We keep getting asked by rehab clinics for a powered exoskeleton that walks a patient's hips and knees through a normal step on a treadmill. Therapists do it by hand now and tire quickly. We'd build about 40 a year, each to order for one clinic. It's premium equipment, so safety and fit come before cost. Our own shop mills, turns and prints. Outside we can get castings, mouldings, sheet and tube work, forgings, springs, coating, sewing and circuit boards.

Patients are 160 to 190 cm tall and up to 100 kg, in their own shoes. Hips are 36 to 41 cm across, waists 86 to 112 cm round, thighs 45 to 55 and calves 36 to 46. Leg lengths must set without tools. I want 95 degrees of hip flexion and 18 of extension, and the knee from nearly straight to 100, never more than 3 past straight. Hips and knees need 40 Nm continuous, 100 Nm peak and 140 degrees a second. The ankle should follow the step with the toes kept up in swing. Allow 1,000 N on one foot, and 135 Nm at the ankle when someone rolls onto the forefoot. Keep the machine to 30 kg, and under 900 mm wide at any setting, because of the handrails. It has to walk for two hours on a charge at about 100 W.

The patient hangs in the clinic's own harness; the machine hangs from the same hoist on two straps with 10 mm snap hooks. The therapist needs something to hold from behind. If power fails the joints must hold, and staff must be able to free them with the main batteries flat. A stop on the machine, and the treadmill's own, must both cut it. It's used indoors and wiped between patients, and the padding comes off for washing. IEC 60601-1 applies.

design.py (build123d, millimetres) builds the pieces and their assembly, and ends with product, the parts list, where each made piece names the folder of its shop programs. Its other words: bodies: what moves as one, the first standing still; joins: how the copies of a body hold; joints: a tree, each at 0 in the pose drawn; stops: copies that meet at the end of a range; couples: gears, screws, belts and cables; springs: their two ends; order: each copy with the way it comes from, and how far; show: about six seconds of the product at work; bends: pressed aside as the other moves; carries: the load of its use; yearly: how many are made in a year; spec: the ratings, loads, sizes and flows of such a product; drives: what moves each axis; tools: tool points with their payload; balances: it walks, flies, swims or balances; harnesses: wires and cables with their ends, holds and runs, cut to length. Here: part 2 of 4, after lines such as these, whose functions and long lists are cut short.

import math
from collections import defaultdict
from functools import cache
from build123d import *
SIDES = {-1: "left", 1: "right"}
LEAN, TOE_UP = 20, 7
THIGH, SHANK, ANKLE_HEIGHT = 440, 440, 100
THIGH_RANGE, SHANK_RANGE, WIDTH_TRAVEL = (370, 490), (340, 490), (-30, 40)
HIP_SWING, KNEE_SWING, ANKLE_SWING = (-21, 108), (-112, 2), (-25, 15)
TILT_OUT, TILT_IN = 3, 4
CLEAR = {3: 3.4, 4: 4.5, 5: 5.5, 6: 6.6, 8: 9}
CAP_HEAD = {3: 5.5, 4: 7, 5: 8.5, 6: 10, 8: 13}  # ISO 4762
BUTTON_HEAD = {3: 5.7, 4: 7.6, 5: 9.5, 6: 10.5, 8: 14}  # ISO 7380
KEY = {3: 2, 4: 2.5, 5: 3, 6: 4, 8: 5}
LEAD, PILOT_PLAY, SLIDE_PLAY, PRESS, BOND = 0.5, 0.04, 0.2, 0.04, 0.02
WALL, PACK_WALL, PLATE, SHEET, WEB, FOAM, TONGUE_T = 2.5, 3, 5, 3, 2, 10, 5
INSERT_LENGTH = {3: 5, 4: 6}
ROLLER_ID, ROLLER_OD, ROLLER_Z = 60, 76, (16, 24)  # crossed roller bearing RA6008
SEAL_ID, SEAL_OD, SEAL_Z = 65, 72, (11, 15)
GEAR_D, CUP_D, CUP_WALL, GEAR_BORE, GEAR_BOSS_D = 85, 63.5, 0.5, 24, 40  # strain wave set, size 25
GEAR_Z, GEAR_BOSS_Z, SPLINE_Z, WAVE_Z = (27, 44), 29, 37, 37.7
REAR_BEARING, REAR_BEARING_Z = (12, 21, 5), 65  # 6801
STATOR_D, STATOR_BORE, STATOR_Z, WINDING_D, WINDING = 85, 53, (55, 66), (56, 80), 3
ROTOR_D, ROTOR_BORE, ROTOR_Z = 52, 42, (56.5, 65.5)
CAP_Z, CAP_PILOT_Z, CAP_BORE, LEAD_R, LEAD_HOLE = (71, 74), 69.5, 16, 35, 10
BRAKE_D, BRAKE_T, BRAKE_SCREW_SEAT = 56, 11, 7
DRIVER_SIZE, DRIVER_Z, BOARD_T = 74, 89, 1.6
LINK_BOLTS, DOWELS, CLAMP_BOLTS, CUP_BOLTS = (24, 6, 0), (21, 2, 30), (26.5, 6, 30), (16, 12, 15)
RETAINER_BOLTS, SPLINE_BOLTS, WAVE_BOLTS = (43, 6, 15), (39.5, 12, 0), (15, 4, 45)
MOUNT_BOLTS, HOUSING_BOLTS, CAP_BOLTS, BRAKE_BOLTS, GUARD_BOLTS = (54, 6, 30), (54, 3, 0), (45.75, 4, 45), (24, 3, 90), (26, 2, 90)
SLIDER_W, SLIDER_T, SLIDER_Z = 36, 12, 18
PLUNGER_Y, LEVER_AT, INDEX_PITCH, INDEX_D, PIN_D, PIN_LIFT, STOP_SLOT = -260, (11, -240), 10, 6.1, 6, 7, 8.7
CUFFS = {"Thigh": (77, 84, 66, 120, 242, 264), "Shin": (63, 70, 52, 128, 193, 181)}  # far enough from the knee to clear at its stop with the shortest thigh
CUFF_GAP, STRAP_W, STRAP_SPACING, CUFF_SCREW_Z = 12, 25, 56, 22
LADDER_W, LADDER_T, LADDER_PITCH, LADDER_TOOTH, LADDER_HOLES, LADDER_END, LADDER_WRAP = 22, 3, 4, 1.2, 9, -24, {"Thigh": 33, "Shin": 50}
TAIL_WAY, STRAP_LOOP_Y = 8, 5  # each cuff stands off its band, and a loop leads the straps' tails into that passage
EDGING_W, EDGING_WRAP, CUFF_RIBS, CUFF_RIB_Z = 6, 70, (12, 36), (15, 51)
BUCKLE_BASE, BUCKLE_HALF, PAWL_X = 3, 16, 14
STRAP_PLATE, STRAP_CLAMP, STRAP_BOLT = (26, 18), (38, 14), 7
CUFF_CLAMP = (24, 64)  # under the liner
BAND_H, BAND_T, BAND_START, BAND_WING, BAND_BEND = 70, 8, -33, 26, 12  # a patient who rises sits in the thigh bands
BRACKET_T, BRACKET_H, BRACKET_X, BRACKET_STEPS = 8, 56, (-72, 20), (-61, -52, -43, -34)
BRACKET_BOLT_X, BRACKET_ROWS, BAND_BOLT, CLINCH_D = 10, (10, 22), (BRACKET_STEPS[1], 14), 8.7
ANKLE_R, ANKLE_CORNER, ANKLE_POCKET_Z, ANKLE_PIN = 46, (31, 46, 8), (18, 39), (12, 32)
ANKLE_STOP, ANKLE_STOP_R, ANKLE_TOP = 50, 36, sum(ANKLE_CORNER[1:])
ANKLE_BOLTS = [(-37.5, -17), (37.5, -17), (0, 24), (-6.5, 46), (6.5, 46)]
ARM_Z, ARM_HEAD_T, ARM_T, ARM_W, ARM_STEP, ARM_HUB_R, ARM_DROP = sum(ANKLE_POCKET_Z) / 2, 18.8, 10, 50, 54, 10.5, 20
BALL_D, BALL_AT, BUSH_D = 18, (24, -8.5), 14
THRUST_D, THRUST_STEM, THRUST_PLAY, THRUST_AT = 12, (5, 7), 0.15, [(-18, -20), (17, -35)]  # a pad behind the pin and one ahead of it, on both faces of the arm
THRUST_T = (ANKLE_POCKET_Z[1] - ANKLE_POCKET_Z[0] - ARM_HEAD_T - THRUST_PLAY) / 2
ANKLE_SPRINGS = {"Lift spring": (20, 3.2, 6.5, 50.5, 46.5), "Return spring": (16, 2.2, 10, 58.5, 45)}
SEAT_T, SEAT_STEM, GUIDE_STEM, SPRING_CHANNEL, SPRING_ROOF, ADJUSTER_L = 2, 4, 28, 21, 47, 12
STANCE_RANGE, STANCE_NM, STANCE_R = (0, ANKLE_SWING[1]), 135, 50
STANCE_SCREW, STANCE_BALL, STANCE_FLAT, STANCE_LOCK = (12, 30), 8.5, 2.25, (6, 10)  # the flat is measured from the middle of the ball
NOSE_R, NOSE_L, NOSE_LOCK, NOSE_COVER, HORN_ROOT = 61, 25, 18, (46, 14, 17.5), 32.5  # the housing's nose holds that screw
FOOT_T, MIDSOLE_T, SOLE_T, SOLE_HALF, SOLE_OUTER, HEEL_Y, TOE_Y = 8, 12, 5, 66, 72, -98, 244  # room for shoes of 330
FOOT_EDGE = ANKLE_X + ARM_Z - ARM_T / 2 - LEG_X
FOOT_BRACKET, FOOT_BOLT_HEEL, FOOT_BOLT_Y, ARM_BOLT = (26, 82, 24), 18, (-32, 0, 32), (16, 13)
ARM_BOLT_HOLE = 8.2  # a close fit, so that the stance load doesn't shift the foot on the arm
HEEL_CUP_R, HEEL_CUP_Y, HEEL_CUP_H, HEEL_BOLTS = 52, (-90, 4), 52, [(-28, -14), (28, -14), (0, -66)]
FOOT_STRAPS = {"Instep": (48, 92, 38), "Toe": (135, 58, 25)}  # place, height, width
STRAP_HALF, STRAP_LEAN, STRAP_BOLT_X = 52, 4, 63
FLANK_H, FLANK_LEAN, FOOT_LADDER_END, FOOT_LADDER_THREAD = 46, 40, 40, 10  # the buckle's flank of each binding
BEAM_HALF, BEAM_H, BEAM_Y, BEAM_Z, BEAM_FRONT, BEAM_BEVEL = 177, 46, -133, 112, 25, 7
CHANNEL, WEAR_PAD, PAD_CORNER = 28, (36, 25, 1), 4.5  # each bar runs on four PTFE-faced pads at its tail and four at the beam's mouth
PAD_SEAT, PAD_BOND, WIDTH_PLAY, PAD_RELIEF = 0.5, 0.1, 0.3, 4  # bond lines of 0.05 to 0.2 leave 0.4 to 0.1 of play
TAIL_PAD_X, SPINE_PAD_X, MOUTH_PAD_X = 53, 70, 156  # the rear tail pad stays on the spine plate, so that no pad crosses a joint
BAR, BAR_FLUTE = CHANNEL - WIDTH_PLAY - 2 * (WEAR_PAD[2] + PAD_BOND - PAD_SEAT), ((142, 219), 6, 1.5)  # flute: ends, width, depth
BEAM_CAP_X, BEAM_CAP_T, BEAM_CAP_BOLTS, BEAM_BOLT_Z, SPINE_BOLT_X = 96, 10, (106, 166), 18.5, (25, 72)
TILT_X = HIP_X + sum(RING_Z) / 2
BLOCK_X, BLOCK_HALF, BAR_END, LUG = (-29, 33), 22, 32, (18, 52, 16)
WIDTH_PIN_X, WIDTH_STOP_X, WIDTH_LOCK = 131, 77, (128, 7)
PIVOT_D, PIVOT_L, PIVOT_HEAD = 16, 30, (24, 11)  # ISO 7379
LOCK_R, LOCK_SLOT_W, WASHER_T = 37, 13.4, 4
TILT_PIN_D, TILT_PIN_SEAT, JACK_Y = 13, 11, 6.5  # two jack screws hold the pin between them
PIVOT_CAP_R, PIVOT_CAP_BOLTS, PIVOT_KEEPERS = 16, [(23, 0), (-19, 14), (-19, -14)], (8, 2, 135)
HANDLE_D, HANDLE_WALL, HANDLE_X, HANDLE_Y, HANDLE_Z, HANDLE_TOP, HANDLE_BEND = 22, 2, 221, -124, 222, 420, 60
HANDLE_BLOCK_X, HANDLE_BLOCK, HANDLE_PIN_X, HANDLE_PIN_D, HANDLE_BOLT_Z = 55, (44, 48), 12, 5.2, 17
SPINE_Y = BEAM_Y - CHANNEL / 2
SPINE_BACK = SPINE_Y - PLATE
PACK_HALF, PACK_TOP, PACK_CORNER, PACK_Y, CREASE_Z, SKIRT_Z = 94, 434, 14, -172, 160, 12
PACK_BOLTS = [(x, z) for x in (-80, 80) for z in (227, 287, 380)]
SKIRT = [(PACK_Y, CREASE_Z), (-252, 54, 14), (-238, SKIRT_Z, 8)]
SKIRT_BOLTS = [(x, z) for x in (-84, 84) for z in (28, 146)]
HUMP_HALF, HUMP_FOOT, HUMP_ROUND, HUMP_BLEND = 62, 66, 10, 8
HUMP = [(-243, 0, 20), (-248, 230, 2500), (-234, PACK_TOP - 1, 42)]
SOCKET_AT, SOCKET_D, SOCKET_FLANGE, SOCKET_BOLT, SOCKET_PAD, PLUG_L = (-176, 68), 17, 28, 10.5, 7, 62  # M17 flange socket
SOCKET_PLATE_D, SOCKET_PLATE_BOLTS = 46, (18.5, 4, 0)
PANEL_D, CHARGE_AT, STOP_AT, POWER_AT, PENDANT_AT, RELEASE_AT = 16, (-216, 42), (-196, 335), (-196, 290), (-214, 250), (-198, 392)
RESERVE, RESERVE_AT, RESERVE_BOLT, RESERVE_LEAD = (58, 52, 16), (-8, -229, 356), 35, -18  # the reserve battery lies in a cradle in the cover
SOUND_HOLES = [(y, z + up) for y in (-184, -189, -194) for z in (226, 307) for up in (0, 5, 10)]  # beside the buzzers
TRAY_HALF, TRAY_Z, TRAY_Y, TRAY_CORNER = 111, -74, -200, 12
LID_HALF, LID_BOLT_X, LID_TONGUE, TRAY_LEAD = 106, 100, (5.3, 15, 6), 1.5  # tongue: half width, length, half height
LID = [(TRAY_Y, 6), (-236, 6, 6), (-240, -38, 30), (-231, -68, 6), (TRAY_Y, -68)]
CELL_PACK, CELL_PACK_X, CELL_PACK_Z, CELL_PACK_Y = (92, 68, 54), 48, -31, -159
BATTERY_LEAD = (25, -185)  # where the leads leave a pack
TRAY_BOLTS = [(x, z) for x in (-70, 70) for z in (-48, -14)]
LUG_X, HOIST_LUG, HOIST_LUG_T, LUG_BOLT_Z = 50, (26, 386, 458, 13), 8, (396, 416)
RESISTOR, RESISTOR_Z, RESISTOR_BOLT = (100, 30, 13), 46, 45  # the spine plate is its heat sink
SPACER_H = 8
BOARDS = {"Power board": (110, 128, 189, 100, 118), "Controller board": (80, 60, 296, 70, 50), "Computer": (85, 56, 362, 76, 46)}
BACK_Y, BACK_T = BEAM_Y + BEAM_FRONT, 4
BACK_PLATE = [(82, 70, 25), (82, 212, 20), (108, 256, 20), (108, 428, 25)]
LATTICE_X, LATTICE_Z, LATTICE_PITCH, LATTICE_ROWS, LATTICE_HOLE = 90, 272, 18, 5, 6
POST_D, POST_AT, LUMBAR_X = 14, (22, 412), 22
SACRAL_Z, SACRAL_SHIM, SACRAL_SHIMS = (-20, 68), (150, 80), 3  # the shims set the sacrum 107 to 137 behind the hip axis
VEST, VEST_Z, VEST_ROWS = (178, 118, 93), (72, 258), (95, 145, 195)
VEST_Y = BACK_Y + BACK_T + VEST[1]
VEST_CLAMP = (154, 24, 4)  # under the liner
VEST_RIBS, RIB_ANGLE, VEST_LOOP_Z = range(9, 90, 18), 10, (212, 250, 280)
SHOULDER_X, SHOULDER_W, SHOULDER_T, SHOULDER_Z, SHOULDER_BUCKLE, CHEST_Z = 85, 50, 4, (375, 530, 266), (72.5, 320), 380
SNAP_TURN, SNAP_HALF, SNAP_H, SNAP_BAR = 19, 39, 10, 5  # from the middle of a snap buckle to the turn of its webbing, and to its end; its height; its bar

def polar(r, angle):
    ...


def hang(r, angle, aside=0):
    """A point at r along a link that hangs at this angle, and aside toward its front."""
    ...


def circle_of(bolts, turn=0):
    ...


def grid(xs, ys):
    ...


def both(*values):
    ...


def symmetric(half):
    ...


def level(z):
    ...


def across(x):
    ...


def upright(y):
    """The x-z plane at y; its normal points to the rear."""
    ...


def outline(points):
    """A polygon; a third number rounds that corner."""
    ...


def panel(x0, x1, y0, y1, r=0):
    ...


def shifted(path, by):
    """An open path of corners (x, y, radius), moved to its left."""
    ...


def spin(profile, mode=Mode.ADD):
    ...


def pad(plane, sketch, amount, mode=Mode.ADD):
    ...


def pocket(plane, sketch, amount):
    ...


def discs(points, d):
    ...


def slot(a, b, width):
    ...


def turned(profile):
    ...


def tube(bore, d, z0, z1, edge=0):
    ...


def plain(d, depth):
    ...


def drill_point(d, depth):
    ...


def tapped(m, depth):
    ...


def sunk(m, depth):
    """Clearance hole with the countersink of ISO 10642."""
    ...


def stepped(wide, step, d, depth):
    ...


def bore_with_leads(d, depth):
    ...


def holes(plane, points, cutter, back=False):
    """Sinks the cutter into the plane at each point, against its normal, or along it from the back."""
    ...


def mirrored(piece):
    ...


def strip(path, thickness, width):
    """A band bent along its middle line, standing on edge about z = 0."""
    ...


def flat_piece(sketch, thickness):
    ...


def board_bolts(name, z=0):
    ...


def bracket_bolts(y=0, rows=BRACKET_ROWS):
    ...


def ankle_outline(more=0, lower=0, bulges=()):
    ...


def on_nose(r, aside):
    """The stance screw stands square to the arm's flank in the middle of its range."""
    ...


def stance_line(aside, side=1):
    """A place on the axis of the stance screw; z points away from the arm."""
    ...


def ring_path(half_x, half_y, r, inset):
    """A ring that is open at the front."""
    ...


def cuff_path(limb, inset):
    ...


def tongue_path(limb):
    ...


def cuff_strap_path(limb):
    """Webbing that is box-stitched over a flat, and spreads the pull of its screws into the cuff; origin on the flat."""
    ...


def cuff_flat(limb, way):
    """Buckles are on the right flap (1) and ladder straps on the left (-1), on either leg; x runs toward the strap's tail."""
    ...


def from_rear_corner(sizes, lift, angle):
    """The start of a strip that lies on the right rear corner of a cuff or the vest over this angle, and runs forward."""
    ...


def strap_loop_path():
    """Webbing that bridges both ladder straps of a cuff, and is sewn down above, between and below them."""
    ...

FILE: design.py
def rib_path(r):
    """A tape that is sewn upright on cloth of this radius."""
    (x, y), top = polar(r * math.tan(math.radians(RIB_ANGLE / 2)) + 2, -RIB_ANGLE / 2), r / math.cos(math.radians(RIB_ANGLE / 2))
    return [(x, top + y), (0, top, r), (-x, top + y)]


def band_path(half_x, half_y):
    x, y, r = half_x + TAIL_WAY + BAND_T / 2, -half_y - BAND_T / 2, BAND_BEND + BAND_T / 2
    inner = 22 - half_x
    return [(inner - BAND_WING, y + BAND_WING), (inner, y, r), (x, y, r), (x, BAND_START)]


LADDER_LIFT = WEB / 2 + BUCKLE_BASE + LADDER_T / 2
FLANK_L = FLANK_H / math.cos(math.radians(FLANK_LEAN))


def on_flank(height, along):
    """A point of the webbing on a binding's inner flank, from the flank's foot."""
    dx, dy = polar(along, 90 - FLANK_LEAN)
    return (LADDER_LIFT - SOLE_HALF - LADDER_T / 2 + dx, height - FLANK_H + dy)


def foot_strap_path(height):
    """From its clamp at the outer edge over the shoe; the buckle is on its free end."""
    return [(SOLE_OUTER, WEB / 2), (STRAP_HALF, WEB / 2, 2 * WEB), (STRAP_HALF - STRAP_LEAN, height, 38), (*on_flank(height, FLANK_L), 25), on_flank(height, 8)]


def foot_ladder_path(height):
    """From the footplate's inner edge through the buckle; its tail lies over the shoe."""
    x, y = on_flank(height, 0)
    return shifted([(x, -FOOT_T - 6), (x, y, 15), (*on_flank(height, FLANK_L), 25), (FOOT_LADDER_END, height)], LADDER_LIFT)


def foot_buckle_seat(name):
    """On the inner flank of a foot strap; x runs up it."""
    return Plane(on_flank(FOOT_STRAPS[name][1], FLANK_L / 2 - 3), polar(1, 90 - FLANK_LEAN), polar(1, 180 - FLANK_LEAN)).offset(WEB / 2)


TAIL_LIFT = WEB + 0.4


def snap_turn(y=0):
    """Webbing that lies on cloth at y goes round the bar of a snap buckle, and back out under its locking edge."""
    low, high = y + WEB / 2, y + 1.5 * WEB + SNAP_BAR
    return [(SNAP_TURN, low, 3), (SNAP_TURN, high, 3), (SNAP_TURN + 6, high, 3), (SNAP_TURN + 12, low + TAIL_LIFT, 3)]


def snap_strap_path(sewn, tail, over=0):
    """From its sewn end round the bar to its tail, which may rise over other webbing."""
    rise = [(SNAP_HALF + 4, WEB / 2 + TAIL_LIFT, 4), (SNAP_HALF + 17, over + WEB / 2, 4), (tail, over + WEB / 2)]
    return [(sewn, WEB / 2), *snap_turn(), *(rise if over else [(tail, WEB / 2 + TAIL_LIFT)])]


STRAP_ROWS, STRAP_BOLTS = grid([0], both(STRAP_SPACING / 2)), grid(both(STRAP_BOLT), [0])
FLAT_BOLTS = grid(both(STRAP_BOLT), both(STRAP_SPACING / 2))
SHOULDER_CLAMP_Z = SHOULDER_Z[0] + 12
SHOULDER_SCREWS = grid(both(SHOULDER_X - STRAP_BOLT, SHOULDER_X + STRAP_BOLT), [SHOULDER_CLAMP_Z])
STRIPS = {}
for limb, (half_x, half_y, _, height, _, _) in CUFFS.items():
    STRIPS[f"{limb} cuff"] = (cuff_path(limb, WEB / 2), WEB, height)
    STRIPS[f"{limb} liner"] = (cuff_path(limb, WEB + FOAM / 2), FOAM, height)
    STRIPS[f"{limb} tongue"] = (tongue_path(limb), TONGUE_T, height)
    STRIPS[f"{limb} strap"] = (cuff_strap_path(limb), WEB, STRAP_W)
    STRIPS[f"{limb} band"] = (band_path(half_x, half_y), BAND_T, BAND_H)
    STRIPS[f"{limb} edging"] = (from_rear_corner(CUFFS[limb], WEB / 2, EDGING_WRAP) + cuff_path(limb, -WEB / 2)[-3:], WEB, EDGING_W)
STRIPS["Strap loop"] = (strap_loop_path(), WEB, STRAP_W)
STRIPS["Thigh rib"] = (rib_path(CUFFS["Thigh"][2] + WEB / 2), WEB, CUFF_RIB_Z[1] - CUFF_RIB_Z[0])
for binding, (_, height, width) in FOOT_STRAPS.items():
    STRIPS[f"{binding} strap"] = (foot_strap_path(height), WEB, width)
VEST_H = VEST_Z[1] - VEST_Z[0]
STRIPS["Vest"] = (ring_path(*VEST, WEB / 2), WEB, VEST_H)
STRIPS["Vest liner"] = (ring_path(*VEST, WEB + FOAM / 2), FOAM, VEST_H)
TONGUE_X, TONGUE_Y, TONGUE_R = (size - WEB - FOAM - TONGUE_T / 2 for size in VEST)
STRIPS["Vest tongue"] = (symmetric([(TONGUE_X, TONGUE_Y - TONGUE_R - 2), (TONGUE_X, TONGUE_Y, TONGUE_R)]), TONGUE_T, VEST_H)
# The rows are sewn on as far as the vest's sides, and their tails are drawn through the buckles: waists of 780 to 1250 round.
ROW_X, ROW_Y, ROW_R = (size + WEB / 2 for size in VEST)
STRIPS["Vest webbing"] = ([(ROW_X - ROW_R - 2, -ROW_Y), (ROW_X, -ROW_Y, ROW_R), (ROW_X, ROW_Y, ROW_R), *snap_turn(VEST[1]),
                           (ROW_X + TAIL_LIFT, ROW_Y + TAIL_LIFT, ROW_R + TAIL_LIFT), (ROW_X + TAIL_LIFT, ROW_Y - ROW_R - 5)], WEB, STRAP_W)
STRIPS["Vest edging"] = (from_rear_corner(VEST, WEB / 2, EDGING_WRAP) + ring_path(*VEST, -WEB / 2)[-2:], WEB, EDGING_W)
STRIPS["Vest rib"] = (rib_path(ROW_R), WEB, VEST_ROWS[1] - VEST_ROWS[0] - STRAP_W - 1)
STRIPS["Vest loop"] = ([(WEB / 2, VEST_LOOP_Z[0]), (WEB / 2, VEST_LOOP_Z[2], 6), (14, VEST_LOOP_Z[2], 6), (14, VEST_LOOP_Z[1] + 14, 6),
                        (WEB / 2 + TAIL_LIFT, VEST_LOOP_Z[1], 6), (WEB / 2 + TAIL_LIFT, VEST_LOOP_Z[0])], WEB, STRAP_W)
SHOULDER_Y = (BACK_Y - SHOULDER_T / 2, VEST_Y + VEST[1] - SHOULDER_T / 2)
STRIPS["Shoulder strap"] = ([(SHOULDER_Y[1], SHOULDER_Z[2]), (SHOULDER_Y[1], SHOULDER_Z[1], 125), (SHOULDER_Y[0], SHOULDER_Z[1], 90), (SHOULDER_Y[0], SHOULDER_Z[0])], SHOULDER_T, SHOULDER_W)
STRIPS["Shoulder loop"] = (snap_strap_path(83, 80), WEB, STRAP_W)
STRIPS["Shoulder webbing"] = (snap_strap_path(108, 180, 2 * TAIL_LIFT), WEB, STRAP_W)
STRIPS["Chest strap"] = (snap_strap_path(SHOULDER_X + SHOULDER_W / 2, 120, SHOULDER_T + 3 * TAIL_LIFT), WEB, STRAP_W)


def cuff(limb):
    with BuildPart() as part:
        add(strip(*STRIPS[f"{limb} cuff"]))
        holes(upright(-CUFFS[limb][1]), cuff_screws(limb), plain(CLEAR[4], WEB))
        for way in (-1, 1):
            holes(Plane(cuff_flat(limb, way)), FLAT_BOLTS, plain(CLEAR[4], WEB))
    return part.part


def cuff_screws(limb):
    return [(0, z + CUFFS[limb][4] - CUFFS[limb][5]) for z in both(CUFF_SCREW_Z)]


def band(limb):
    half_x, half_y = CUFFS[limb][:2]
    with BuildPart() as part:
        add(strip(*STRIPS[f"{limb} band"]))
        holes(upright(-half_y - BAND_T), grid([0], both(CUFF_SCREW_Z)), plain(4, BAND_T))
        holes(across(half_x + TAIL_WAY + BAND_T), grid([BAND_BOLT[0]], both(BAND_BOLT[1])), plain(CLINCH_D, BAND_T))
    return part.part


@cache
def make_thigh_cuff():
    return cuff("Thigh")


@cache
def make_shin_cuff():
    return cuff("Shin")


@cache
def make_cuff_clamp():
    """Holds a cuff to its band against the leg's forward pull."""
    with BuildPart() as part:
        pad(level(0), panel(*both(CUFF_CLAMP[0] / 2, CUFF_CLAMP[1] / 2), 8), SHEET)
        holes(level(SHEET), grid([0], both(CUFF_SCREW_Z)), sunk(4, SHEET))
    return part.part


@cache
def make_thigh_band():
    return band("Thigh")


@cache
def make_shin_band():
    return band("Shin")


@cache
def make_thigh_liner():
    return strip(*STRIPS["Thigh liner"])


@cache
def make_shin_liner():
    return strip(*STRIPS["Shin liner"])


def cuff_strap(limb):
    with BuildPart() as part:
        add(strip(*STRIPS[f"{limb} strap"]))
        holes(upright(0), STRAP_BOLTS, plain(CLEAR[4], WEB))
    return part.part


@cache
def make_thigh_strap():
    return cuff_strap("Thigh")


@cache
def make_shin_strap():
    return cuff_strap("Shin")


@cache
def make_thigh_tongue():
    return strip(*STRIPS["Thigh tongue"])


@cache
def make_shin_tongue():
    return strip(*STRIPS["Shin tongue"])


@cache
def make_strap_loop():
    return strip(*STRIPS["Strap loop"])


@cache
def make_thigh_edging():
    return strip(*STRIPS["Thigh edging"])


@cache
def make_shin_edging():
    return strip(*STRIPS["Shin edging"])


@cache
def make_thigh_rib():
    return strip(*STRIPS["Thigh rib"])


def two_hole_plate(length, width, d):
    with BuildPart() as part:
        pad(level(0), panel(*both(length / 2, width / 2), 4), SHEET)
        holes(level(SHEET), STRAP_BOLTS, plain(d, SHEET))
    return part.part


@cache
def make_strap_plate():
    """The nut plate that clamps the cloth behind a buckle or a ladder strap."""
    return two_hole_plate(*STRAP_PLATE, 4)


@cache
def make_strap_clamp():
    """Clamps the end of a strap to a plate."""
    return two_hole_plate(*STRAP_CLAMP, CLEAR[4])


@cache
def make_cuff_bracket():
    """Its rows of holes set the cuff's depth; it turns upside down for the other leg."""
    with BuildPart() as part:
        pad(level(0), panel(*BRACKET_X, *both(BRACKET_H / 2), 6), BRACKET_T)
        holes(level(BRACKET_T), bracket_bolts(rows=both(*BRACKET_ROWS)), plain(CLEAR[5], BRACKET_T))
        holes(level(BRACKET_T), grid(BRACKET_STEPS, both(BAND_BOLT[1])), plain(CLEAR[6], BRACKET_T))
    return part.part


# ---- Ankle and foot

@cache
def make_ankle_housing_right():
    floor, top = ANKLE_POCKET_Z
    inner, outer = (BALL_AT[0] + way * SPRING_CHANNEL / 2 for way in (-1, 1))
    room = [hang(2 * ANKLE_R, ANKLE_STOP), hang(ANKLE_STOP_R, ANKLE_STOP), (outer + 1.5, -8, 10), (outer, SPRING_ROOF, 3.2), (inner, SPRING_ROOF, 3.2), (ARM_HUB_R, ARM_HUB_R + 2.5, 3)]
    with BuildPart() as part:
        with BuildSketch() as shape:
            add(ankle_outline())
            add(outline([on_nose(0, 0), (*on_nose(NOSE_R, 0), 6), (*on_nose(NOSE_R, NOSE_L), 3), on_nose(0, NOSE_L)]))
            fillet([v for v in shape.vertices() if abs(math.hypot(v.X, v.Y) - ANKLE_R) < 1e-3 and v.Y < -1 and v.X > 1], 6.5)
        pad(level(SLIDER_T), shape.sketch, top - SLIDER_T)
        pocket(level(floor), outline(symmetric(room)), top - floor)  # two spring channels and the stop faces
        holes(level(floor), [(0, 0)], bore_with_leads(ANKLE_PIN[0], floor - SLIDER_T))
        holes(level(top), ANKLE_BOLTS, plain(CLEAR[5], top))
        holes(upright(ANKLE_TOP), grid(both(BALL_AT[0]), [ARM_Z]), plain(8, ANKLE_TOP - SPRING_ROOF), back=True)
        for way in (-1, 1):
            holes(across(way * ANKLE_R), [(0, ARM_Z)], plain(4, ANKLE_R - outer), back=way < 0)
        holes(stance_line(NOSE_L), [(0, 0)], plain(STANCE_SCREW[0], NOSE_L))
        holes(level(SLIDER_T), [on_nose(STANCE_R, NOSE_LOCK)], plain(STANCE_LOCK[0], ARM_Z - SLIDER_T), back=True)
    return part.part


@cache
def make_ankle_housing_left():
    return mirrored(make_ankle_housing_right())


@cache
def make_ankle_cheek():
    with BuildPart() as part:
        pad(level(0), ankle_outline(), PLATE)
        holes(level(PLATE), ANKLE_BOLTS, plain(CLEAR[5], PLATE))
        holes(level(PLATE), [(0, 0)], plain(ANKLE_PIN[0], PLATE))
    return part.part


@cache
def make_ankle_arm():
    """Two solid horns take the springs' balls. The flanks of its neck are the ankle's stops; the front one reaches out to the stance screw."""
    def at_rest(x, y, r=0):
        p = Vector(x, y).rotate(Axis.Z, -TOE_UP)
        return (p.X, p.Y, r)

    horn = [(BALL_AT[0] + 4, -18.5), (BALL_AT[0] + 5.5, -15), (ARM_HUB_R, -15, 3.5), (ARM_HUB_R, ARM_HUB_R, ARM_HUB_R)]
    rear, front = -ANKLE_STOP - ANKLE_SWING[0], ANKLE_STOP - ANKLE_SWING[1]
    leg = [(*hang(HORN_ROOT + 2, rear - 22), 12), (*hang(HORN_ROOT, rear), 3.5), hang(ANKLE_R + 1, rear), (-ARM_W / 2, -ARM_STEP - 8, 20), (-ARM_W / 2, -ANKLE_HEIGHT, 4),
           (ARM_W / 2, -ANKLE_HEIGHT, 4), (*hang(NOSE_R - 2, front), 5), (*hang(HORN_ROOT, front), 3.2)]
    with BuildPart() as part:
        pad(level(-ARM_HEAD_T / 2), outline([at_rest(*p) for p in symmetric(horn)] + leg), ARM_HEAD_T)
        pocket(level(-ARM_HEAD_T / 2), discs([at_rest(x, BALL_AT[1])[:2] for x in both(BALL_AT[0])], BALL_D), ARM_HEAD_T)
        for way in (-1, 1):
            pocket(level(way * ARM_T / 2), panel(*both(ARM_W), -ANKLE_HEIGHT, -ARM_STEP), way * ARM_T)
        holes(level(ARM_HEAD_T / 2), [(0, 0)], bore_with_leads(BUSH_D, ARM_HEAD_T))
        holes(level(ARM_HEAD_T / 2), THRUST_AT, bore_with_leads(THRUST_STEM[0], ARM_HEAD_T))
        holes(level(ARM_T / 2), grid(both(ARM_BOLT[0]), [ARM_BOLT[1] - ANKLE_HEIGHT + up for up in (0, ARM_DROP)]), plain(ARM_BOLT_HOLE, ARM_T))
    return part.part


def seat_profile(spring, length):
    """A disc with a stem that guides the spring."""
    d, wire = ANKLE_SPRINGS[spring][:2]
    stem = d - 2 * wire - 2 * LEAD
    return [(0, 0), (d - 1, 0, 0.3), (d - 1, SEAT_T), (stem, SEAT_T, LEAD), (stem, SEAT_T + length, LEAD), (0, SEAT_T + length)]


SPRING_SEAT, SPRING_GUIDE = seat_profile("Lift spring", SEAT_STEM), seat_profile("Return spring", GUIDE_STEM)


@cache
def make_spring_seat():
    return turned(SPRING_SEAT)


@cache
def make_spring_guide():
    """The seat of the slender front spring; its stem stays clear of the ball at every setting."""
    return turned(SPRING_GUIDE)


def coil_spring(name):
    d, wire, _, _, fitted = ANKLE_SPRINGS[name]
    return tube(d - 2 * wire, d, 0, fitted)


@cache
def make_lift_spring():
    return coil_spring("Lift spring")


@cache
def make_return_spring():
    return coil_spring("Return spring")


THRUST_PAD = [(0, -THRUST_STEM[1]), (THRUST_STEM[0] + 2 * PRESS, -THRUST_STEM[1], LEAD), (THRUST_STEM[0] + 2 * PRESS, 0), (THRUST_D, 0), (THRUST_D, THRUST_T, 0.2), (0, THRUST_T)]


@cache
def make_thrust_pad():
    """Its head lies on the arm and slides on housing or cheek. Four of them take the footplate's roll and twist off the bushes."""
    return turned(THRUST_PAD)


@cache
def make_foot_bracket():
    thick, length, height = FOOT_BRACKET
    with BuildPart() as part:
        pad(across(-thick / 2), outline(symmetric([(length / 2, 0), (length / 2, height, 8)])), thick)
        holes(across(thick / 2), grid(both(ARM_BOLT[0]), [ARM_BOLT[1]]), plain(8, thick))
        holes(level(0), grid([thick / 2 - FOOT_BOLT_HEEL], FOOT_BOLT_Y), tapped(6, 14), back=True)
    return part.part


FOOT_BOLTS = grid([FOOT_EDGE - FOOT_BOLT_HEEL], FOOT_BOLT_Y)
FOOT_STRAP_Y = [y for y, _, _ in FOOT_STRAPS.values()]


def sole_outline():
    tab, heel = FOOT_BRACKET[1] / 2 + 1, SOLE_HALF - 7
    return outline([(heel, HEEL_Y, 50), (heel + 2, -tab, 6), (FOOT_EDGE, -tab, 3), (FOOT_EDGE, tab, 3), (SOLE_OUTER, tab + 12, 15),
                    (SOLE_OUTER, TOE_Y, 62), (-SOLE_HALF, TOE_Y, 50), (-SOLE_HALF, 15, 200), (-heel, HEEL_Y, 56)])


@cache
def make_footplate():
    with BuildPart() as part:
        pad(level(0), sole_outline(), FOOT_T)
        holes(level(FOOT_T), FOOT_BOLTS, plain(CLEAR[6], FOOT_T))
        holes(level(FOOT_T), HEEL_BOLTS + grid([STRAP_BOLT_X], [y + dy for y in FOOT_STRAP_Y for dy in both(STRAP_BOLT)]), plain(4, FOOT_T))
        holes(across(-SOLE_HALF), grid(FOOT_STRAP_Y, [FOOT_T / 2]), tapped(4, FOOT_LADDER_THREAD), back=True)
    return part.part


def sole_layer(thickness):
    with BuildPart() as part:
        pad(level(0), sole_outline(), thickness)
        pocket(level(0), panel(FOOT_EDGE - FOOT_BRACKET[0], FOOT_EDGE, *both(TOE_Y)), thickness)  # it ends short of the bracket's screws
    return part.part


@cache
def make_midsole():
    return sole_layer(MIDSOLE_T)


@cache
def make_sole():
    return sole_layer(SOLE_T)


@cache
def make_heel_cup():
    rear, front = HEEL_CUP_Y
    with BuildPart() as part:
        pad(level(0), outline(symmetric([(HEEL_CUP_R, rear, HEEL_CUP_R), (HEEL_CUP_R, front)])), HEEL_CUP_H)
        pocket(level(4), outline(symmetric([(HEEL_CUP_R - 4, rear + 4, HEEL_CUP_R - 4), (HEEL_CUP_R - 4, front)])), HEEL_CUP_H)
        fillet(part.edges().filter_by(Axis.X).group_by(Axis.Z)[-1], 20)
        holes(level(4), HEEL_BOLTS, sunk(4, 4))
    return part.part


def foot_strap(name):
    with BuildPart() as part:
        add(strip(*STRIPS[f"{name} strap"]))
        holes(upright(0), grid([STRAP_BOLT_X], both(STRAP_BOLT)), plain(CLEAR[4], WEB))
        holes(foot_buckle_seat(name), STRAP_BOLTS, plain(CLEAR[4], WEB))
    return part.part


@cache
def make_instep_strap():
    return foot_strap("Instep")


@cache
def make_toe_strap():
    return foot_strap("Toe")


# ---- Pelvis

PAD_ROOM = (WEAR_PAD[0] + 2 * PAD_BOND, WEAR_PAD[1] + 2 * PAD_BOND, PAD_CORNER + PAD_BOND)
RELIEF_X = [MOUTH_PAD_X + x for x in both((PAD_ROOM[0] - PAD_RELIEF) / 2)]


def pad_seat(x, y=0):
    """The outline of the recess that holds a wear pad."""
    length, width, r = PAD_ROOM
    return panel(x - length / 2, x + length / 2, y - width / 2, y + width / 2, r)


def beam_blank():
    top, rear = BEAM_H / 2, upright(-CHANNEL / 2)
    with BuildPart() as part:
        pad(across(-BEAM_HALF), panel(-CHANNEL / 2, BEAM_FRONT, -top, top), 2 * BEAM_HALF)
        chamfer(part.edges().filter_by(Axis.X).group_by(Axis.Y)[-1], BEAM_BEVEL)
        pocket(across(-BEAM_HALF), panel(*both(CHANNEL / 2, CHANNEL / 2)), 2 * BEAM_HALF)
        for side in SIDES:
            pocket(upright(BEAM_FRONT), slot(*((side * (WIDTH_STOP_X + travel), 0) for travel in WIDTH_TRAVEL), STOP_SLOT), BEAM_FRONT)
            holes(level(side * top), [(side * WIDTH_PIN_X, 0)], plain(10, top), back=side < 0)  # the left plunger is below
        holes(rear, grid(both(*SPINE_BOLT_X, *BEAM_CAP_BOLTS), both(BEAM_BOLT_Z)), tapped(5, 13))
        holes(upright(CHANNEL / 2), grid(both(LUMBAR_X), [0]), plain(5, BEAM_FRONT))
    return part.part


@cache
def make_pelvic_beam():
    rear, depth = upright(-CHANNEL / 2), CHANNEL + PAD_SEAT
    with BuildPart() as part:
        add(beam_blank())
        for side in SIDES:
            pocket(upright(CHANNEL / 2), pad_seat(side * MOUTH_PAD_X), -PAD_SEAT)
            pocket(rear, panel(*(side * x for x in RELIEF_X), *both(CHANNEL / 2 + PAD_SEAT)), -CHANNEL)
        holes(rear, grid(both(*RELIEF_X), both(CHANNEL / 2)), turned([(0, 0), (PAD_RELIEF, 0), *drill_point(PAD_RELIEF, depth)]))  # these square the ends of the seats in the walls
    return part.part

@cache
def make_beam_cap():
    with BuildPart() as part:
        pad(level(0), panel(0, BEAM_HALF - BEAM_CAP_X, *both(BEAM_H / 2), 3), BEAM_CAP_T)
        holes(level(BEAM_CAP_T), grid([x - BEAM_CAP_X for x in BEAM_CAP_BOLTS], both(BEAM_BOLT_Z)), plain(CLEAR[5], BEAM_CAP_T))
        holes(level(BEAM_CAP_T), grid([WIDTH_LOCK[0] - BEAM_CAP_X], both(WIDTH_LOCK[1])), plain(8, BEAM_CAP_T))
        pocket(level(0), pad_seat(MOUTH_PAD_X - BEAM_CAP_X), PAD_SEAT)
    return part.part


LOCK_SLOT = [hang(LOCK_R, -TILT_IN, 0.2), hang(LOCK_R, TILT_OUT, -0.2)]


def width_slide_blank():
    """A square bar that ends in the block of the side tilt pivot; origin on that pivot."""
    bar, end, (inner, outer), (lug_half, lug_drop, lug_t) = BAR / 2, BAR_END - TILT_X, BLOCK_X, LUG
    root = 8.2
    shape = [(end, -bar, 2), (inner, -bar, root), (inner, -BLOCK_HALF), (-lug_half, -BLOCK_HALF, root), (-lug_half, -lug_drop, 8), (lug_half, -lug_drop, 8), (lug_half, -BLOCK_HALF, root),
             (outer, -BLOCK_HALF, 5), (outer, BLOCK_HALF, 5), (inner, BLOCK_HALF), (inner, bar, root), (end, bar, 2)]
    with BuildPart() as part:
        pad(upright(BLOCK_HALF), outline(shape), 2 * BLOCK_HALF)
        for way in (-1, 1):
            pocket(upright(way * bar), panel(end, inner, *both(BLOCK_HALF)), -way * BLOCK_HALF)
        pocket(upright(BLOCK_HALF - lug_t), panel(inner, outer, -lug_drop, -BLOCK_HALF), 2 * BLOCK_HALF)
        pocket(upright(BLOCK_HALF), slot(*LOCK_SLOT, LOCK_SLOT_W), lug_t)  # its ends limit the tilt
        holes(across(lug_half), [(BLOCK_HALF - JACK_Y, -LOCK_R)], plain(8, 2 * lug_half))
        holes(upright(-BLOCK_HALF), [(0, 0)], stepped(PIVOT_HEAD[0] + 1, 2 * BLOCK_HALF - PIVOT_L + 0.1, PIVOT_D, 2 * BLOCK_HALF))
        holes(upright(-BLOCK_HALF), PIVOT_CAP_BOLTS, tapped(4, 9))
        holes(upright(bar), [(WIDTH_STOP_X - TILT_X, 0)], tapped(5, 12), back=True)
        holes(level(bar), [(WIDTH_PIN_X - TILT_X - t, 0) for t in range(WIDTH_TRAVEL[0], WIDTH_TRAVEL[1] + 1, INDEX_PITCH)], plain(INDEX_D, BAR))
    return part.part


@cache
def make_width_slide_right():
    bar, seat = BAR / 2, TAIL_PAD_X - TILT_X - PAD_ROOM[0] / 2
    ends, width, depth = BAR_FLUTE
    with BuildPart() as part:
        add(width_slide_blank())
        pocket(across(seat), panel(bar - PAD_SEAT, BAR, *both(BAR)), PAD_ROOM[0])  # seats of the front, upper and lower tail pads
        for way in (-1, 1):
            pocket(across(seat), panel(*both(BAR), way * (bar - PAD_SEAT), way * BAR), PAD_ROOM[0])
        pocket(upright(-bar), slot(*((x - TILT_X, 0) for x in ends), width), -depth)
    return part.part


@cache
def make_width_slide_left():
    return mirrored(make_width_slide_right())


TILT_PIN = [(8.2, -TILT_PIN_SEAT), (TILT_PIN_D - PILOT_PLAY, -TILT_PIN_SEAT, LEAD), (TILT_PIN_D - PILOT_PLAY, LUG[2] - 1, LEAD), (8.2, LUG[2] - 1)]


@cache
def make_tilt_pin():
    return turned(TILT_PIN)


@cache
def make_pivot_cap():
    with BuildPart() as part:
        with BuildSketch():
            Circle(PIVOT_CAP_R)
            for bolt in PIVOT_CAP_BOLTS:
                add(slot((0, 0), bolt, 12))
        extrude(amount=SHEET)
        holes(level(SHEET), PIVOT_CAP_BOLTS, plain(CLEAR[4], SHEET))
        holes(level(SHEET), circle_of(PIVOT_KEEPERS), plain(4, SHEET))
    return part.part


SPINE_BOLTS = grid(both(*SPINE_BOLT_X), [BEAM_Z + z for z in both(BEAM_BOLT_Z)])
HANDLE_BOLTS = grid(both(HANDLE_BLOCK_X), [HANDLE_Z + z for z in both(HANDLE_BOLT_Z)])
HANDLE_PINS = grid([x + dx for x in both(HANDLE_BLOCK_X) for dx in both(HANDLE_PIN_X)], [HANDLE_Z])
RESISTOR_BOLTS = grid(both(RESISTOR_BOLT), [RESISTOR_Z])
POSTS, LUMBAR_BOLTS, LUG_BOLTS = grid(both(POST_AT[0]), [POST_AT[1]]), grid(both(LUMBAR_X), [BEAM_Z]), grid(both(LUG_X), LUG_BOLT_Z)


@cache
def make_spine_plate():
    inset, top = PACK_WALL + 0.3, level(PLATE)
    with BuildPart() as part:
        pad(level(0), panel(*both(PACK_HALF - inset), TRAY_Z + inset, PACK_TOP - inset, PACK_CORNER - inset), PLATE)
        holes(top, SPINE_BOLTS + POSTS, plain(CLEAR[5], PLATE))
        holes(top, HANDLE_BOLTS + LUG_BOLTS, plain(CLEAR[6], PLATE))
        holes(top, SKIRT_BOLTS, plain(CLEAR[4], PLATE))
        holes(top, PACK_BOLTS + TRAY_BOLTS + RESISTOR_BOLTS, plain(4, PLATE))
        holes(top, [p for name, board in BOARDS.items() for p in board_bolts(name, board[2])], plain(3, PLATE))
        for x in both(SPINE_PAD_X):
            pocket(level(0), pad_seat(x, BEAM_Z), PAD_SEAT)
    return part.part


@cache
def make_hoist_lug():
    """The eye for the snap hook of an overhead strap."""
    width, low, high, eye = HOIST_LUG
    with BuildPart() as part:
        pad(level(0), outline(symmetric([(width / 2, 0, 3), (width / 2, high - low, width / 2)])), HOIST_LUG_T)
        holes(level(HOIST_LUG_T), [(0, high - low - width / 2)], plain(eye, HOIST_LUG_T))
        holes(level(HOIST_LUG_T), [(0, z - low) for z in LUG_BOLT_Z], plain(6, HOIST_LUG_T))
    return part.part


HANDLE_ROOT = HANDLE_BLOCK_X - HANDLE_BLOCK[0] / 2


@cache
def make_handle():
    with BuildPart() as part:
        with BuildLine():
            FilletPolyline((0, 0), (HANDLE_X - HANDLE_ROOT, 0), (HANDLE_X - HANDLE_ROOT, HANDLE_TOP - HANDLE_Z), radius=HANDLE_BEND)
        with BuildSketch(Plane.YZ):
            Circle(HANDLE_D / 2)
            Circle(HANDLE_D / 2 - HANDLE_WALL, mode=Mode.SUBTRACT)
        sweep()
        holes(level(HANDLE_D), [(HANDLE_BLOCK[0] / 2 + x, 0) for x in both(HANDLE_PIN_X)], plain(HANDLE_PIN_D, 2 * HANDLE_D))
    return part.part


@cache
def make_handle_block():
    """Holds a handle, and sets the back plate off the spine plate; origin in the handle's bore."""
    (length, height), rear, front = HANDLE_BLOCK, SPINE_Y - HANDLE_Y, BACK_Y - HANDLE_Y
    with BuildPart() as part:
        pad(across(-length / 2), panel(rear, front, *both(height / 2), 2), length)
        holes(across(length / 2), [(0, 0)], bore_with_leads(HANDLE_D + 0.1, length))
        holes(upright(rear), grid([0], both(HANDLE_BOLT_Z)), tapped(6, 13))
        holes(upright(front), grid(both(HANDLE_PIN_X), [0]), plain(CLEAR[5], front), back=True)
        holes(upright(0), grid(both(HANDLE_PIN_X), [0]), plain(5, -rear), back=True)
    return part.part


POST_L = BACK_Y - SPINE_Y
BACK_POST = [(0, 0), (POST_D, 0, LEAD), (POST_D, POST_L, LEAD), (0, POST_L)]
POST_THREAD = 14


@cache
def make_back_post():
    with BuildPart() as part:
        spin(BACK_POST)
        holes(level(POST_L), [(0, 0)], tapped(5, POST_THREAD))
        holes(level(0), [(0, 0)], tapped(5, POST_THREAD), back=True)
    return part.part


@cache
def make_back_plate():
    step = LATTICE_PITCH / 2
    lattice = [(side * (LATTICE_X + step * column), LATTICE_Z + step * row) for side in SIDES for column in (-1, 0, 1) for row in range(2 * LATTICE_ROWS) if (row + column) % 2]
    with BuildPart() as part:
        pad(level(0), outline(symmetric(BACK_PLATE)), BACK_T)
        holes(level(BACK_T), POSTS + LUMBAR_BOLTS + HANDLE_PINS, plain(CLEAR[5], BACK_T))
        holes(level(BACK_T), SHOULDER_SCREWS, plain(4, BACK_T))
        holes(level(0), lattice, flat_piece(outline([(*polar(LATTICE_HOLE, 90 * k), 1.5) for k in range(4)]), BACK_T))
    return part.part


@cache
def make_back_pad():
    half, top, _ = BACK_PLATE[-1]
    return flat_piece(panel(*both(half + 4), VEST_Z[1] + 4, top + 4, 28), FOAM)


@cache
def make_sacral_pad():
    return flat_piece(outline(symmetric([(90, SACRAL_Z[0], 30), (125, SACRAL_Z[1], 12)])), FOAM)


@cache
def make_sacral_shim():
    return flat_piece(panel(*both(SACRAL_SHIM[0] / 2, SACRAL_SHIM[1] / 2), 12), FOAM)


@cache
def make_vest_clamp():
    """Clamps the vest to the back plate: by its inner holes at the beam, by its outer ones at the handle blocks."""
    length, width, thickness = VEST_CLAMP
    with BuildPart() as part:
        pad(level(0), panel(*both(length / 2, width / 2), 8), thickness)
        holes(level(thickness), [(x, 0) for x, _ in LUMBAR_BOLTS + HANDLE_PINS], sunk(5, thickness))
    return part.part


@cache
def make_vest():
    with BuildPart() as part:
        add(strip(*STRIPS["Vest"]))
        holes(upright(-VEST[1]), [(x, z - sum(VEST_Z) / 2) for x, z in LUMBAR_BOLTS + HANDLE_PINS], plain(CLEAR[5], WEB))
    return part.part


@cache
def make_vest_liner():
    return strip(*STRIPS["Vest liner"])


@cache
def make_vest_webbing():
    return strip(*STRIPS["Vest webbing"])


@cache
def make_shoulder_strap():
    with BuildPart() as part:
        add(strip(*STRIPS["Shoulder strap"]))
        holes(across(BACK_Y), [(z, x - SHOULDER_X) for x, z in SHOULDER_SCREWS if x > 0], plain(CLEAR[4], SHOULDER_T))
    return part.part


@cache
def make_chest_strap():
    return strip(*STRIPS["Chest strap"])


@cache
def make_shoulder_loop():
    return strip(*STRIPS["Shoulder loop"])


@cache
def make_shoulder_webbing():
    return strip(*STRIPS["Shoulder webbing"])


@cache
def make_vest_tongue():
    return strip(*STRIPS["Vest tongue"])


@cache
def make_vest_rib():
    return strip(*STRIPS["Vest rib"])


@cache
def make_vest_edging():
    return strip(*STRIPS["Vest edging"])


@cache
def make_vest_loop():
    """Takes the snap hook of a steadying strap."""
    return strip(*STRIPS["Vest loop"])


# ---- Backpack shells, in the frame of the pelvis

def shell_body(path, half, edge, wall=0):
    """A side view, given as an open line from the bottom round the rear to the top, drawn across the back with its side edges rounded."""
    line = shifted(path, -wall)
    middle = Vector(0, (line[0][0] + line[-1][0]) / 2, (line[0][1] + line[-1][1]) / 2)
    with BuildPart() as part:
        pad(across(wall - half), outline(line), 2 * (half - wall))
        sides = part.edges().filter_by(Axis.X, reverse=True)
        fillet([e for e in sides if math.hypot(e.center().Y - middle.Y, e.center().Z - middle.Z) > 1], edge - wall)
    return part.part


@cache
def make_pack_case():
    """The rim round the upper spine plate, with bosses under the cover's screws."""
    depth = SPINE_Y - PACK_Y - PACK_WALL
    with BuildPart() as part:
        pad(upright(SPINE_Y), outline(symmetric([(PACK_HALF, CREASE_Z), (PACK_HALF, PACK_TOP, PACK_CORNER)])), depth)
        pocket(upright(SPINE_Y), outline(symmetric([(PACK_HALF - PACK_WALL, CREASE_Z), (PACK_HALF - PACK_WALL, PACK_TOP - PACK_WALL, PACK_CORNER - PACK_WALL)])), depth)
        for x, z in PACK_BOLTS:
            inner, outer = x - math.copysign(6, x), math.copysign(PACK_HALF - 1, x)
            pad(upright(SPINE_BACK), outline([(outer, z - 6), (outer, z + 6), (inner, z + 6, 6), (inner, z - 6, 6)]), depth - PLATE)
        holes(upright(PACK_Y), PACK_BOLTS, plain(CLEAR[4], depth))
    return part.part


RESERVE_SEAT, RESERVE_BOLTS = Plane(RESERVE_AT, (1, 0, 0), (0, 1, 0)), grid(both(RESERVE_BOLT), [0])


def reserve_cradle():
    """Four walls, two ribs under the battery and two bosses; they reach back to the cover's wall. y points down."""
    width, height, depth = RESERVE
    x, y, foot = width / 2 + 0.3, height / 2 + 0.3, RESERVE_SEAT.offset(-depth)
    with BuildPart() as part:
        pad(foot, panel(*both(x + 2, y + 2), 2.5), 1.4 * depth)
        pocket(foot, panel(*both(x, y), LEAD), 2 * depth)
        for rib in both(width / 4):
            pad(foot, panel(rib - 1.5, rib + 1.5, -y, y), depth)
        for way in (-1, 1):
            pad(foot, panel(way * x, way * (RESERVE_BOLT + 6), -6, 6), 2 * depth)
        holes(RESERVE_SEAT.offset(depth), RESERVE_BOLTS, plain(5, INSERT_LENGTH[4] + 2))
    return part.part


@cache
def make_reserve_clamp():
    with BuildPart() as part:
        pad(level(0), panel(*both(RESERVE_BOLT + 7, 7), 4), SHEET)
        holes(level(SHEET), RESERVE_BOLTS, plain(CLEAR[4], SHEET))
    return part.part


@cache
def make_pack_cover():
    """The raised rear cover with its flange; its foot dips into the skirt."""
    path = [(BEAM_Y, 0), *HUMP, (BEAM_Y, HUMP[-1][1])]
    seat = PACK_Y + PACK_WALL
    with BuildPart() as part:
        add(shell_body(path, HUMP_HALF, HUMP_ROUND))
        pad(upright(seat), outline(symmetric([(PACK_HALF, CREASE_Z), (PACK_HALF, PACK_TOP, PACK_CORNER)])), PACK_WALL)
        for side in SIDES:
            blend = [(HUMP_HALF - 1, seat), (HUMP_HALF + HUMP_BLEND + 1, PACK_Y), (HUMP_HALF, PACK_Y, HUMP_BLEND), (HUMP_HALF, PACK_Y - HUMP_BLEND - 1)]
            pad(level(CREASE_Z), outline([(side * x, *rest) for x, *rest in blend]), HUMP[-1][1] - HUMP_ROUND - 1 - CREASE_Z)
        add(shell_body(path, HUMP_HALF, HUMP_ROUND, PACK_WALL), mode=Mode.SUBTRACT)
        add(reserve_cradle() & shell_body(path, HUMP_HALF, HUMP_ROUND, PACK_WALL / 2))
        keep = [(seat, 2 * PACK_TOP), (seat, CREASE_Z - 5), (HUMP[0][0] + 7, HUMP_FOOT), (2 * PACK_Y, HUMP_FOOT), (2 * PACK_Y, 2 * PACK_TOP)]
        pad(across(-TRAY_HALF), outline(keep), 2 * TRAY_HALF, Mode.INTERSECT)
        holes(upright(PACK_Y), PACK_BOLTS, plain(CLEAR[4], PACK_WALL))
        holes(across(HUMP_HALF), [STOP_AT, POWER_AT, PENDANT_AT, RELEASE_AT], plain(PANEL_D + 0.3, PACK_WALL))
        holes(across(HUMP_HALF), SOUND_HOLES, plain(3, PACK_WALL))
    return part.part


SOCKET_BOLTS = grid(both(SOCKET_BOLT), both(SOCKET_BOLT))


@cache
def make_socket_plate():
    with BuildPart() as part:
        add(tube(SOCKET_D + 0.4, SOCKET_PLATE_D, 0, SHEET))
        holes(level(SHEET), SOCKET_BOLTS, plain(3, SHEET))
        holes(level(SHEET), circle_of(SOCKET_PLATE_BOLTS), plain(CLEAR[3], SHEET))
    return part.part


@cache
def make_pack_skirt():
    """The flared foot of the backpack, with a leg socket in each side."""
    slope = Vector(SKIRT[0]) - Vector(SKIRT[1][:2])
    path = [(BACK_Y, SKIRT_Z), SKIRT[2], SKIRT[1], (SKIRT[0][0] + slope.X, SKIRT[0][1] + slope.Y)]
    with BuildPart() as part:
        add(shell_body(path, PACK_HALF, PACK_WALL + 1))
        add(shell_body(path, PACK_HALF, PACK_WALL + 1, PACK_WALL), mode=Mode.SUBTRACT)
        pad(upright(SPINE_Y), panel(*both(TRAY_HALF), 0, CREASE_Z), TRAY_HALF, Mode.INTERSECT)
        pocket(upright(SPINE_Y), panel(*both(PACK_HALF - PACK_WALL), 0, CREASE_Z), PLATE)  # the spine plate
        pocket(upright(SPINE_Y), panel(*both(HUMP_HALF + 0.3), HUMP_FOOT - 0.3, CREASE_Z), TRAY_HALF)  # the cover's foot
        pocket(level(SKIRT_Z), battery_lead_slots(), PACK_WALL)
        for x, z in SKIRT_BOLTS:
            pad(upright(SPINE_BACK), panel(x - 8, x + 8, z - 6, z + 6), 10)
        holes(upright(SPINE_BACK), SKIRT_BOLTS, plain(5, INSERT_LENGTH[4] + 2), back=True)
        (y, z), reach = SOCKET_AT, SOCKET_PLATE_D / 2 + 1
        for side in SIDES:
            wall = across(side * PACK_HALF)
            pad(wall, panel(y - reach, SPINE_BACK - 0.3, z - reach, z + reach, 12), -side * SOCKET_PAD)
            holes(wall, [SOCKET_AT], plain(SOCKET_D + 0.4, SOCKET_PAD), back=side < 0)
            holes(wall, [(y + u, z + v) for u, v in circle_of(SOCKET_PLATE_BOLTS)], plain(4, SOCKET_PAD), back=side < 0)
            holes(wall, [(y + u, z + v) for u, v in SOCKET_BOLTS], plain(CLEAR[3], 2), back=side < 0)  # room for the screws' tips
        holes(across(PACK_HALF), [CHARGE_AT], plain(PANEL_D + 0.3, PACK_WALL))
    return part.part


def battery_lead_slots(rear=9):
    x, y = BATTERY_LEAD
    return panel(*both(x + 14), y - rear, y + 9, 5)


LID_BOLTS, LID_SEAT_Z = grid(both(LID_BOLT_X), [TRAY_Y + LID_TONGUE[1] / 2]), CELL_PACK_Z - LID_TONGUE[2]


@cache
def make_battery_tray():
    width, _, height = CELL_PACK
    depth, low, high = SPINE_BACK - TRAY_Y, CELL_PACK_Z - height / 2 - 0.3, CELL_PACK_Z + height / 2 + 0.3
    with BuildPart() as part:
        pad(upright(SPINE_BACK), outline(symmetric([(TRAY_HALF, TRAY_Z, TRAY_CORNER), (TRAY_HALF, SKIRT_Z, TRAY_CORNER)])), depth)
        fillet(part.edges().group_by(Axis.Y)[0], 3)
        for x in both(CELL_PACK_X):
            bay, mouth = (panel(x - width / 2 - 0.3 - more, x + width / 2 + 0.3 + more, low - more, high + more, 4 + more) for more in (0, TRAY_LEAD))
            pocket(upright(CELL_PACK_Y), bay, depth)
            loft([upright(TRAY_Y) * mouth, upright(TRAY_Y + 2 * TRAY_LEAD) * bay], mode=Mode.SUBTRACT)
        for z0, z1 in ((TRAY_Z + PACK_WALL, low - PACK_WALL), (high + PACK_WALL, SKIRT_Z - PACK_WALL)):  # cored from the front
            pocket(upright(SPINE_BACK), panel(*both(PACK_HALF - 2 * PACK_WALL - TRAY_CORNER), z0, z1, 3), depth - 2 * PACK_WALL)
        pocket(level(CELL_PACK_Z), battery_lead_slots(), SKIRT_Z - CELL_PACK_Z)
        pocket(level(CELL_PACK_Z), battery_lead_slots(depth), height / 2 + 6.5)  # the leads slide out with their pack
        holes(upright(CELL_PACK_Y), TRAY_BOLTS, stepped(8.4, SPINE_BACK - CELL_PACK_Y - PACK_WALL, CLEAR[4], depth))
        half, length, rise = LID_TONGUE
        for x in both(LID_BOLT_X):  # the lid's tongues, screwed from below
            pocket(upright(TRAY_Y + length + 0.5), panel(x - half - 0.5, x + half + 0.5, LID_SEAT_Z, CELL_PACK_Z + rise + 0.5), depth)
        holes(level(TRAY_Z), LID_BOLTS, stepped(8.4, LID_SEAT_Z - PLATE - TRAY_Z, CLEAR[4], LID_SEAT_Z - TRAY_Z), back=True)
    return part.part


@cache
def make_battery_lid():
    back, (half, length, rise) = CELL_PACK_Y - CELL_PACK[1], LID_TONGUE
    with BuildPart() as part:
        add(shell_body(LID[::-1], LID_HALF, 5))
        add(shell_body(LID[::-1], LID_HALF, 5, PACK_WALL), mode=Mode.SUBTRACT)
        for side in SIDES:
            pad(upright(TRAY_Y + length), panel(side * (LID_BOLT_X - half), side * (LID_BOLT_X + half), LID_SEAT_Z, CELL_PACK_Z + rise), length + 12)
        for x in both(CELL_PACK_X - 25, CELL_PACK_X + 25):  # ribs that hold the packs in
            pad(upright(back), panel(x - 1.5, x + 1.5, CELL_PACK_Z - 12, CELL_PACK_Z + 18), 9.5)
        holes(level(LID_SEAT_Z), LID_BOLTS, plain(5, INSERT_LENGTH[4] + 2), back=True)
    return part.part


# ---- Bought parts

SCREW_KINDS = {"Cap": "ISO4762", "Button": "ISO7380", "Sunk": "ISO10642", "Hex": "ISO4017", "Set": "ISO4026"}


def hexagon(flats):
    return outline([polar(flats / math.sqrt(3), 60 * k) for k in range(6)])


@cache
def make_screw(kind, m, length):
    shank = [(0, -length), (m, -length, min(0.12 * m, 0.6))]
    with BuildPart() as part:
        if kind == "Cap":
            spin([*shank, (m, 0), (CAP_HEAD[m], 0), (CAP_HEAD[m], m, 0.1 * m), (0, m)])
            pocket(level(m), hexagon(0.8 * m), -0.55 * m)
        elif kind == "Button":
            head = BUTTON_HEAD[m]
            spin([*shank, (m, 0), (head, 0), (head, 0.08 * m), (0.9 * head, 0.22 * m), (0.45 * head, 0.55 * m), (0, 0.55 * m)])
            pocket(level(0.55 * m), hexagon(KEY[m] * 0.95), -0.35 * m)
        elif kind == "Sunk":
            spin([*shank, (m, -0.62 * m), (2.24 * m, 0), (0, 0)])
            pocket(level(0), hexagon(KEY[m]), -0.4 * m)
        else:
            spin([*shank, (m, 0), (0, 0)])
            if kind == "Hex":
                pad(level(0), hexagon(CAP_HEAD[m]), 0.66 * m)
            else:
                pocket(level(0), hexagon(m / 2), -m / 2)
    return part.part


@cache
def make_dowel(d, length):
    return turned([(0, 0), (d, 0, d / 10), (d, length, d / 10), (0, length)])


@cache
def make_insert(m):
    return tube(m, m + 1, -INSERT_LENGTH[m], 0)


@cache
def make_washer():
    return tube(8.4, 23, 0, WASHER_T)


STRAP_WASHER_T = 0.8


@cache
def make_strap_washer():
    return tube(4.3, 9, 0, STRAP_WASHER_T)


BAND_WASHER_T = 1.6


@cache
def make_band_washer():
    return tube(6.4, 12, 0, BAND_WASHER_T)


@cache
def make_wear_pad():
    length, width, thickness = WEAR_PAD
    return flat_piece(panel(*both(length / 2, width / 2), PAD_CORNER), thickness)


@cache
def make_clinch_nut():
    return turned([(6, -0.9), (CLINCH_D, -0.9), (CLINCH_D, 0), (11, 0), (11, 4), (6, 4)])


SPACERS = {DRIVER_Z - CAP_Z[1]: 8, SPACER_H: 5}  # height: length of the stud


@cache
def make_spacer(height):
    with BuildPart() as part:
        pad(level(0), hexagon(5.5), height)
        add(plain(3, SPACERS[height]))
        holes(level(height), [(0, 0)], plain(3, 6))
    return part.part


def bearing_ring(seat, split, low, high, track):
    """Inner and outer ring interlock along the track of the rolling elements."""
    mid = (low + high) / 2
    return turned([(seat, low, 0.3), (split, low), (split, mid - track), (split + 2 * track, mid), (split, mid + track), (split, high), (seat, high, 0.3)])


@cache
def make_ball_bearing(sizes, ring):
    bore, outside, width = sizes
    return bearing_ring(bore, bore + 2.9, 0, width, 0.8) if ring == "inner" else bearing_ring(outside, bore + 3, 0, width, 0.8)


@cache
def make_roller_bearing(ring):
    split = (ROLLER_ID + ROLLER_OD) / 2
    return bearing_ring(ROLLER_ID, split - 0.05, *ROLLER_Z, 1.5) if ring == "inner" else bearing_ring(ROLLER_OD, split + 0.05, *ROLLER_Z, 1.5)


@cache
def make_lip_seal():
    return turned([(SEAL_ID, SEAL_Z[0] + 1), (SEAL_ID + 3, SEAL_Z[0]), (SEAL_OD, SEAL_Z[0]), (SEAL_OD, SEAL_Z[1], 0.3), (SEAL_ID, SEAL_Z[1])])


@cache
def make_flexspline():
    (low, high), inside = GEAR_Z, CUP_D - 2 * CUP_WALL
    with BuildPart() as part:
        spin([(GEAR_BORE, low, 0.3), (CUP_D, low), (CUP_D, high), (inside, high), (inside, low + CUP_WALL), (GEAR_BOSS_D, low + CUP_WALL), (GEAR_BOSS_D, GEAR_BOSS_Z), (GEAR_BORE, GEAR_BOSS_Z)])
        holes(level(GEAR_BOSS_Z), circle_of(CUP_BOLTS), plain(CLEAR[4], GEAR_BOSS_Z - low))
    return part.part


@cache
def make_circular_spline():
    with BuildPart() as part:
        add(tube(CUP_D + 0.2, GEAR_D, SPLINE_Z, GEAR_Z[1], 0.3))
        holes(level(GEAR_Z[1]), circle_of(SPLINE_BOLTS), plain(CLEAR[3], GEAR_Z[1] - SPLINE_Z))
    return part.part


@cache
def make_wave_generator():
    with BuildPart() as part:
        add(tube(GEAR_BORE, CUP_D - 2 * CUP_WALL - 0.2, WAVE_Z, GEAR_Z[1], 0.3))
        holes(level(GEAR_Z[1]), circle_of(WAVE_BOLTS), plain(CLEAR[3], GEAR_Z[1] - WAVE_Z))
    return part.part


@cache
def make_stator():
    with BuildPart() as part:
        add(tube(STATOR_BORE, STATOR_D - 0.06, *STATOR_Z, 0.3))
        add(tube(*WINDING_D, STATOR_Z[0] - WINDING, STATOR_Z[1] + WINDING, 1))
    return part.part


@cache
def make_rotor():
    return tube(ROTOR_BORE, ROTOR_D, *ROTOR_Z, 0.3)


@cache
def make_wave_spring():
    return tube(REAR_BEARING[1] - 4, REAR_BEARING[1] - 0.5, REAR_BEARING_Z + REAR_BEARING[2], CAP_Z[0])


BRAKE_HUB_D, BRAKE_DISC_D, BRAKE_DISC_Z = 19, 40, (CAP_Z[1] + 2.5, CAP_Z[1] + 5)


@cache
def make_brake_body():
    with BuildPart() as part:
        add(tube(BRAKE_HUB_D + 1, BRAKE_D, CAP_Z[1], CAP_Z[1] + BRAKE_T))
        add(tube(0, BRAKE_DISC_D + 1, BRAKE_DISC_Z[0] - 0.1, BRAKE_DISC_Z[1] + 0.1), mode=Mode.SUBTRACT)
        holes(level(CAP_Z[1] + BRAKE_T), circle_of(BRAKE_BOLTS), stepped(6, BRAKE_T - BRAKE_SCREW_SEAT, CLEAR[3], BRAKE_T))
    return part.part
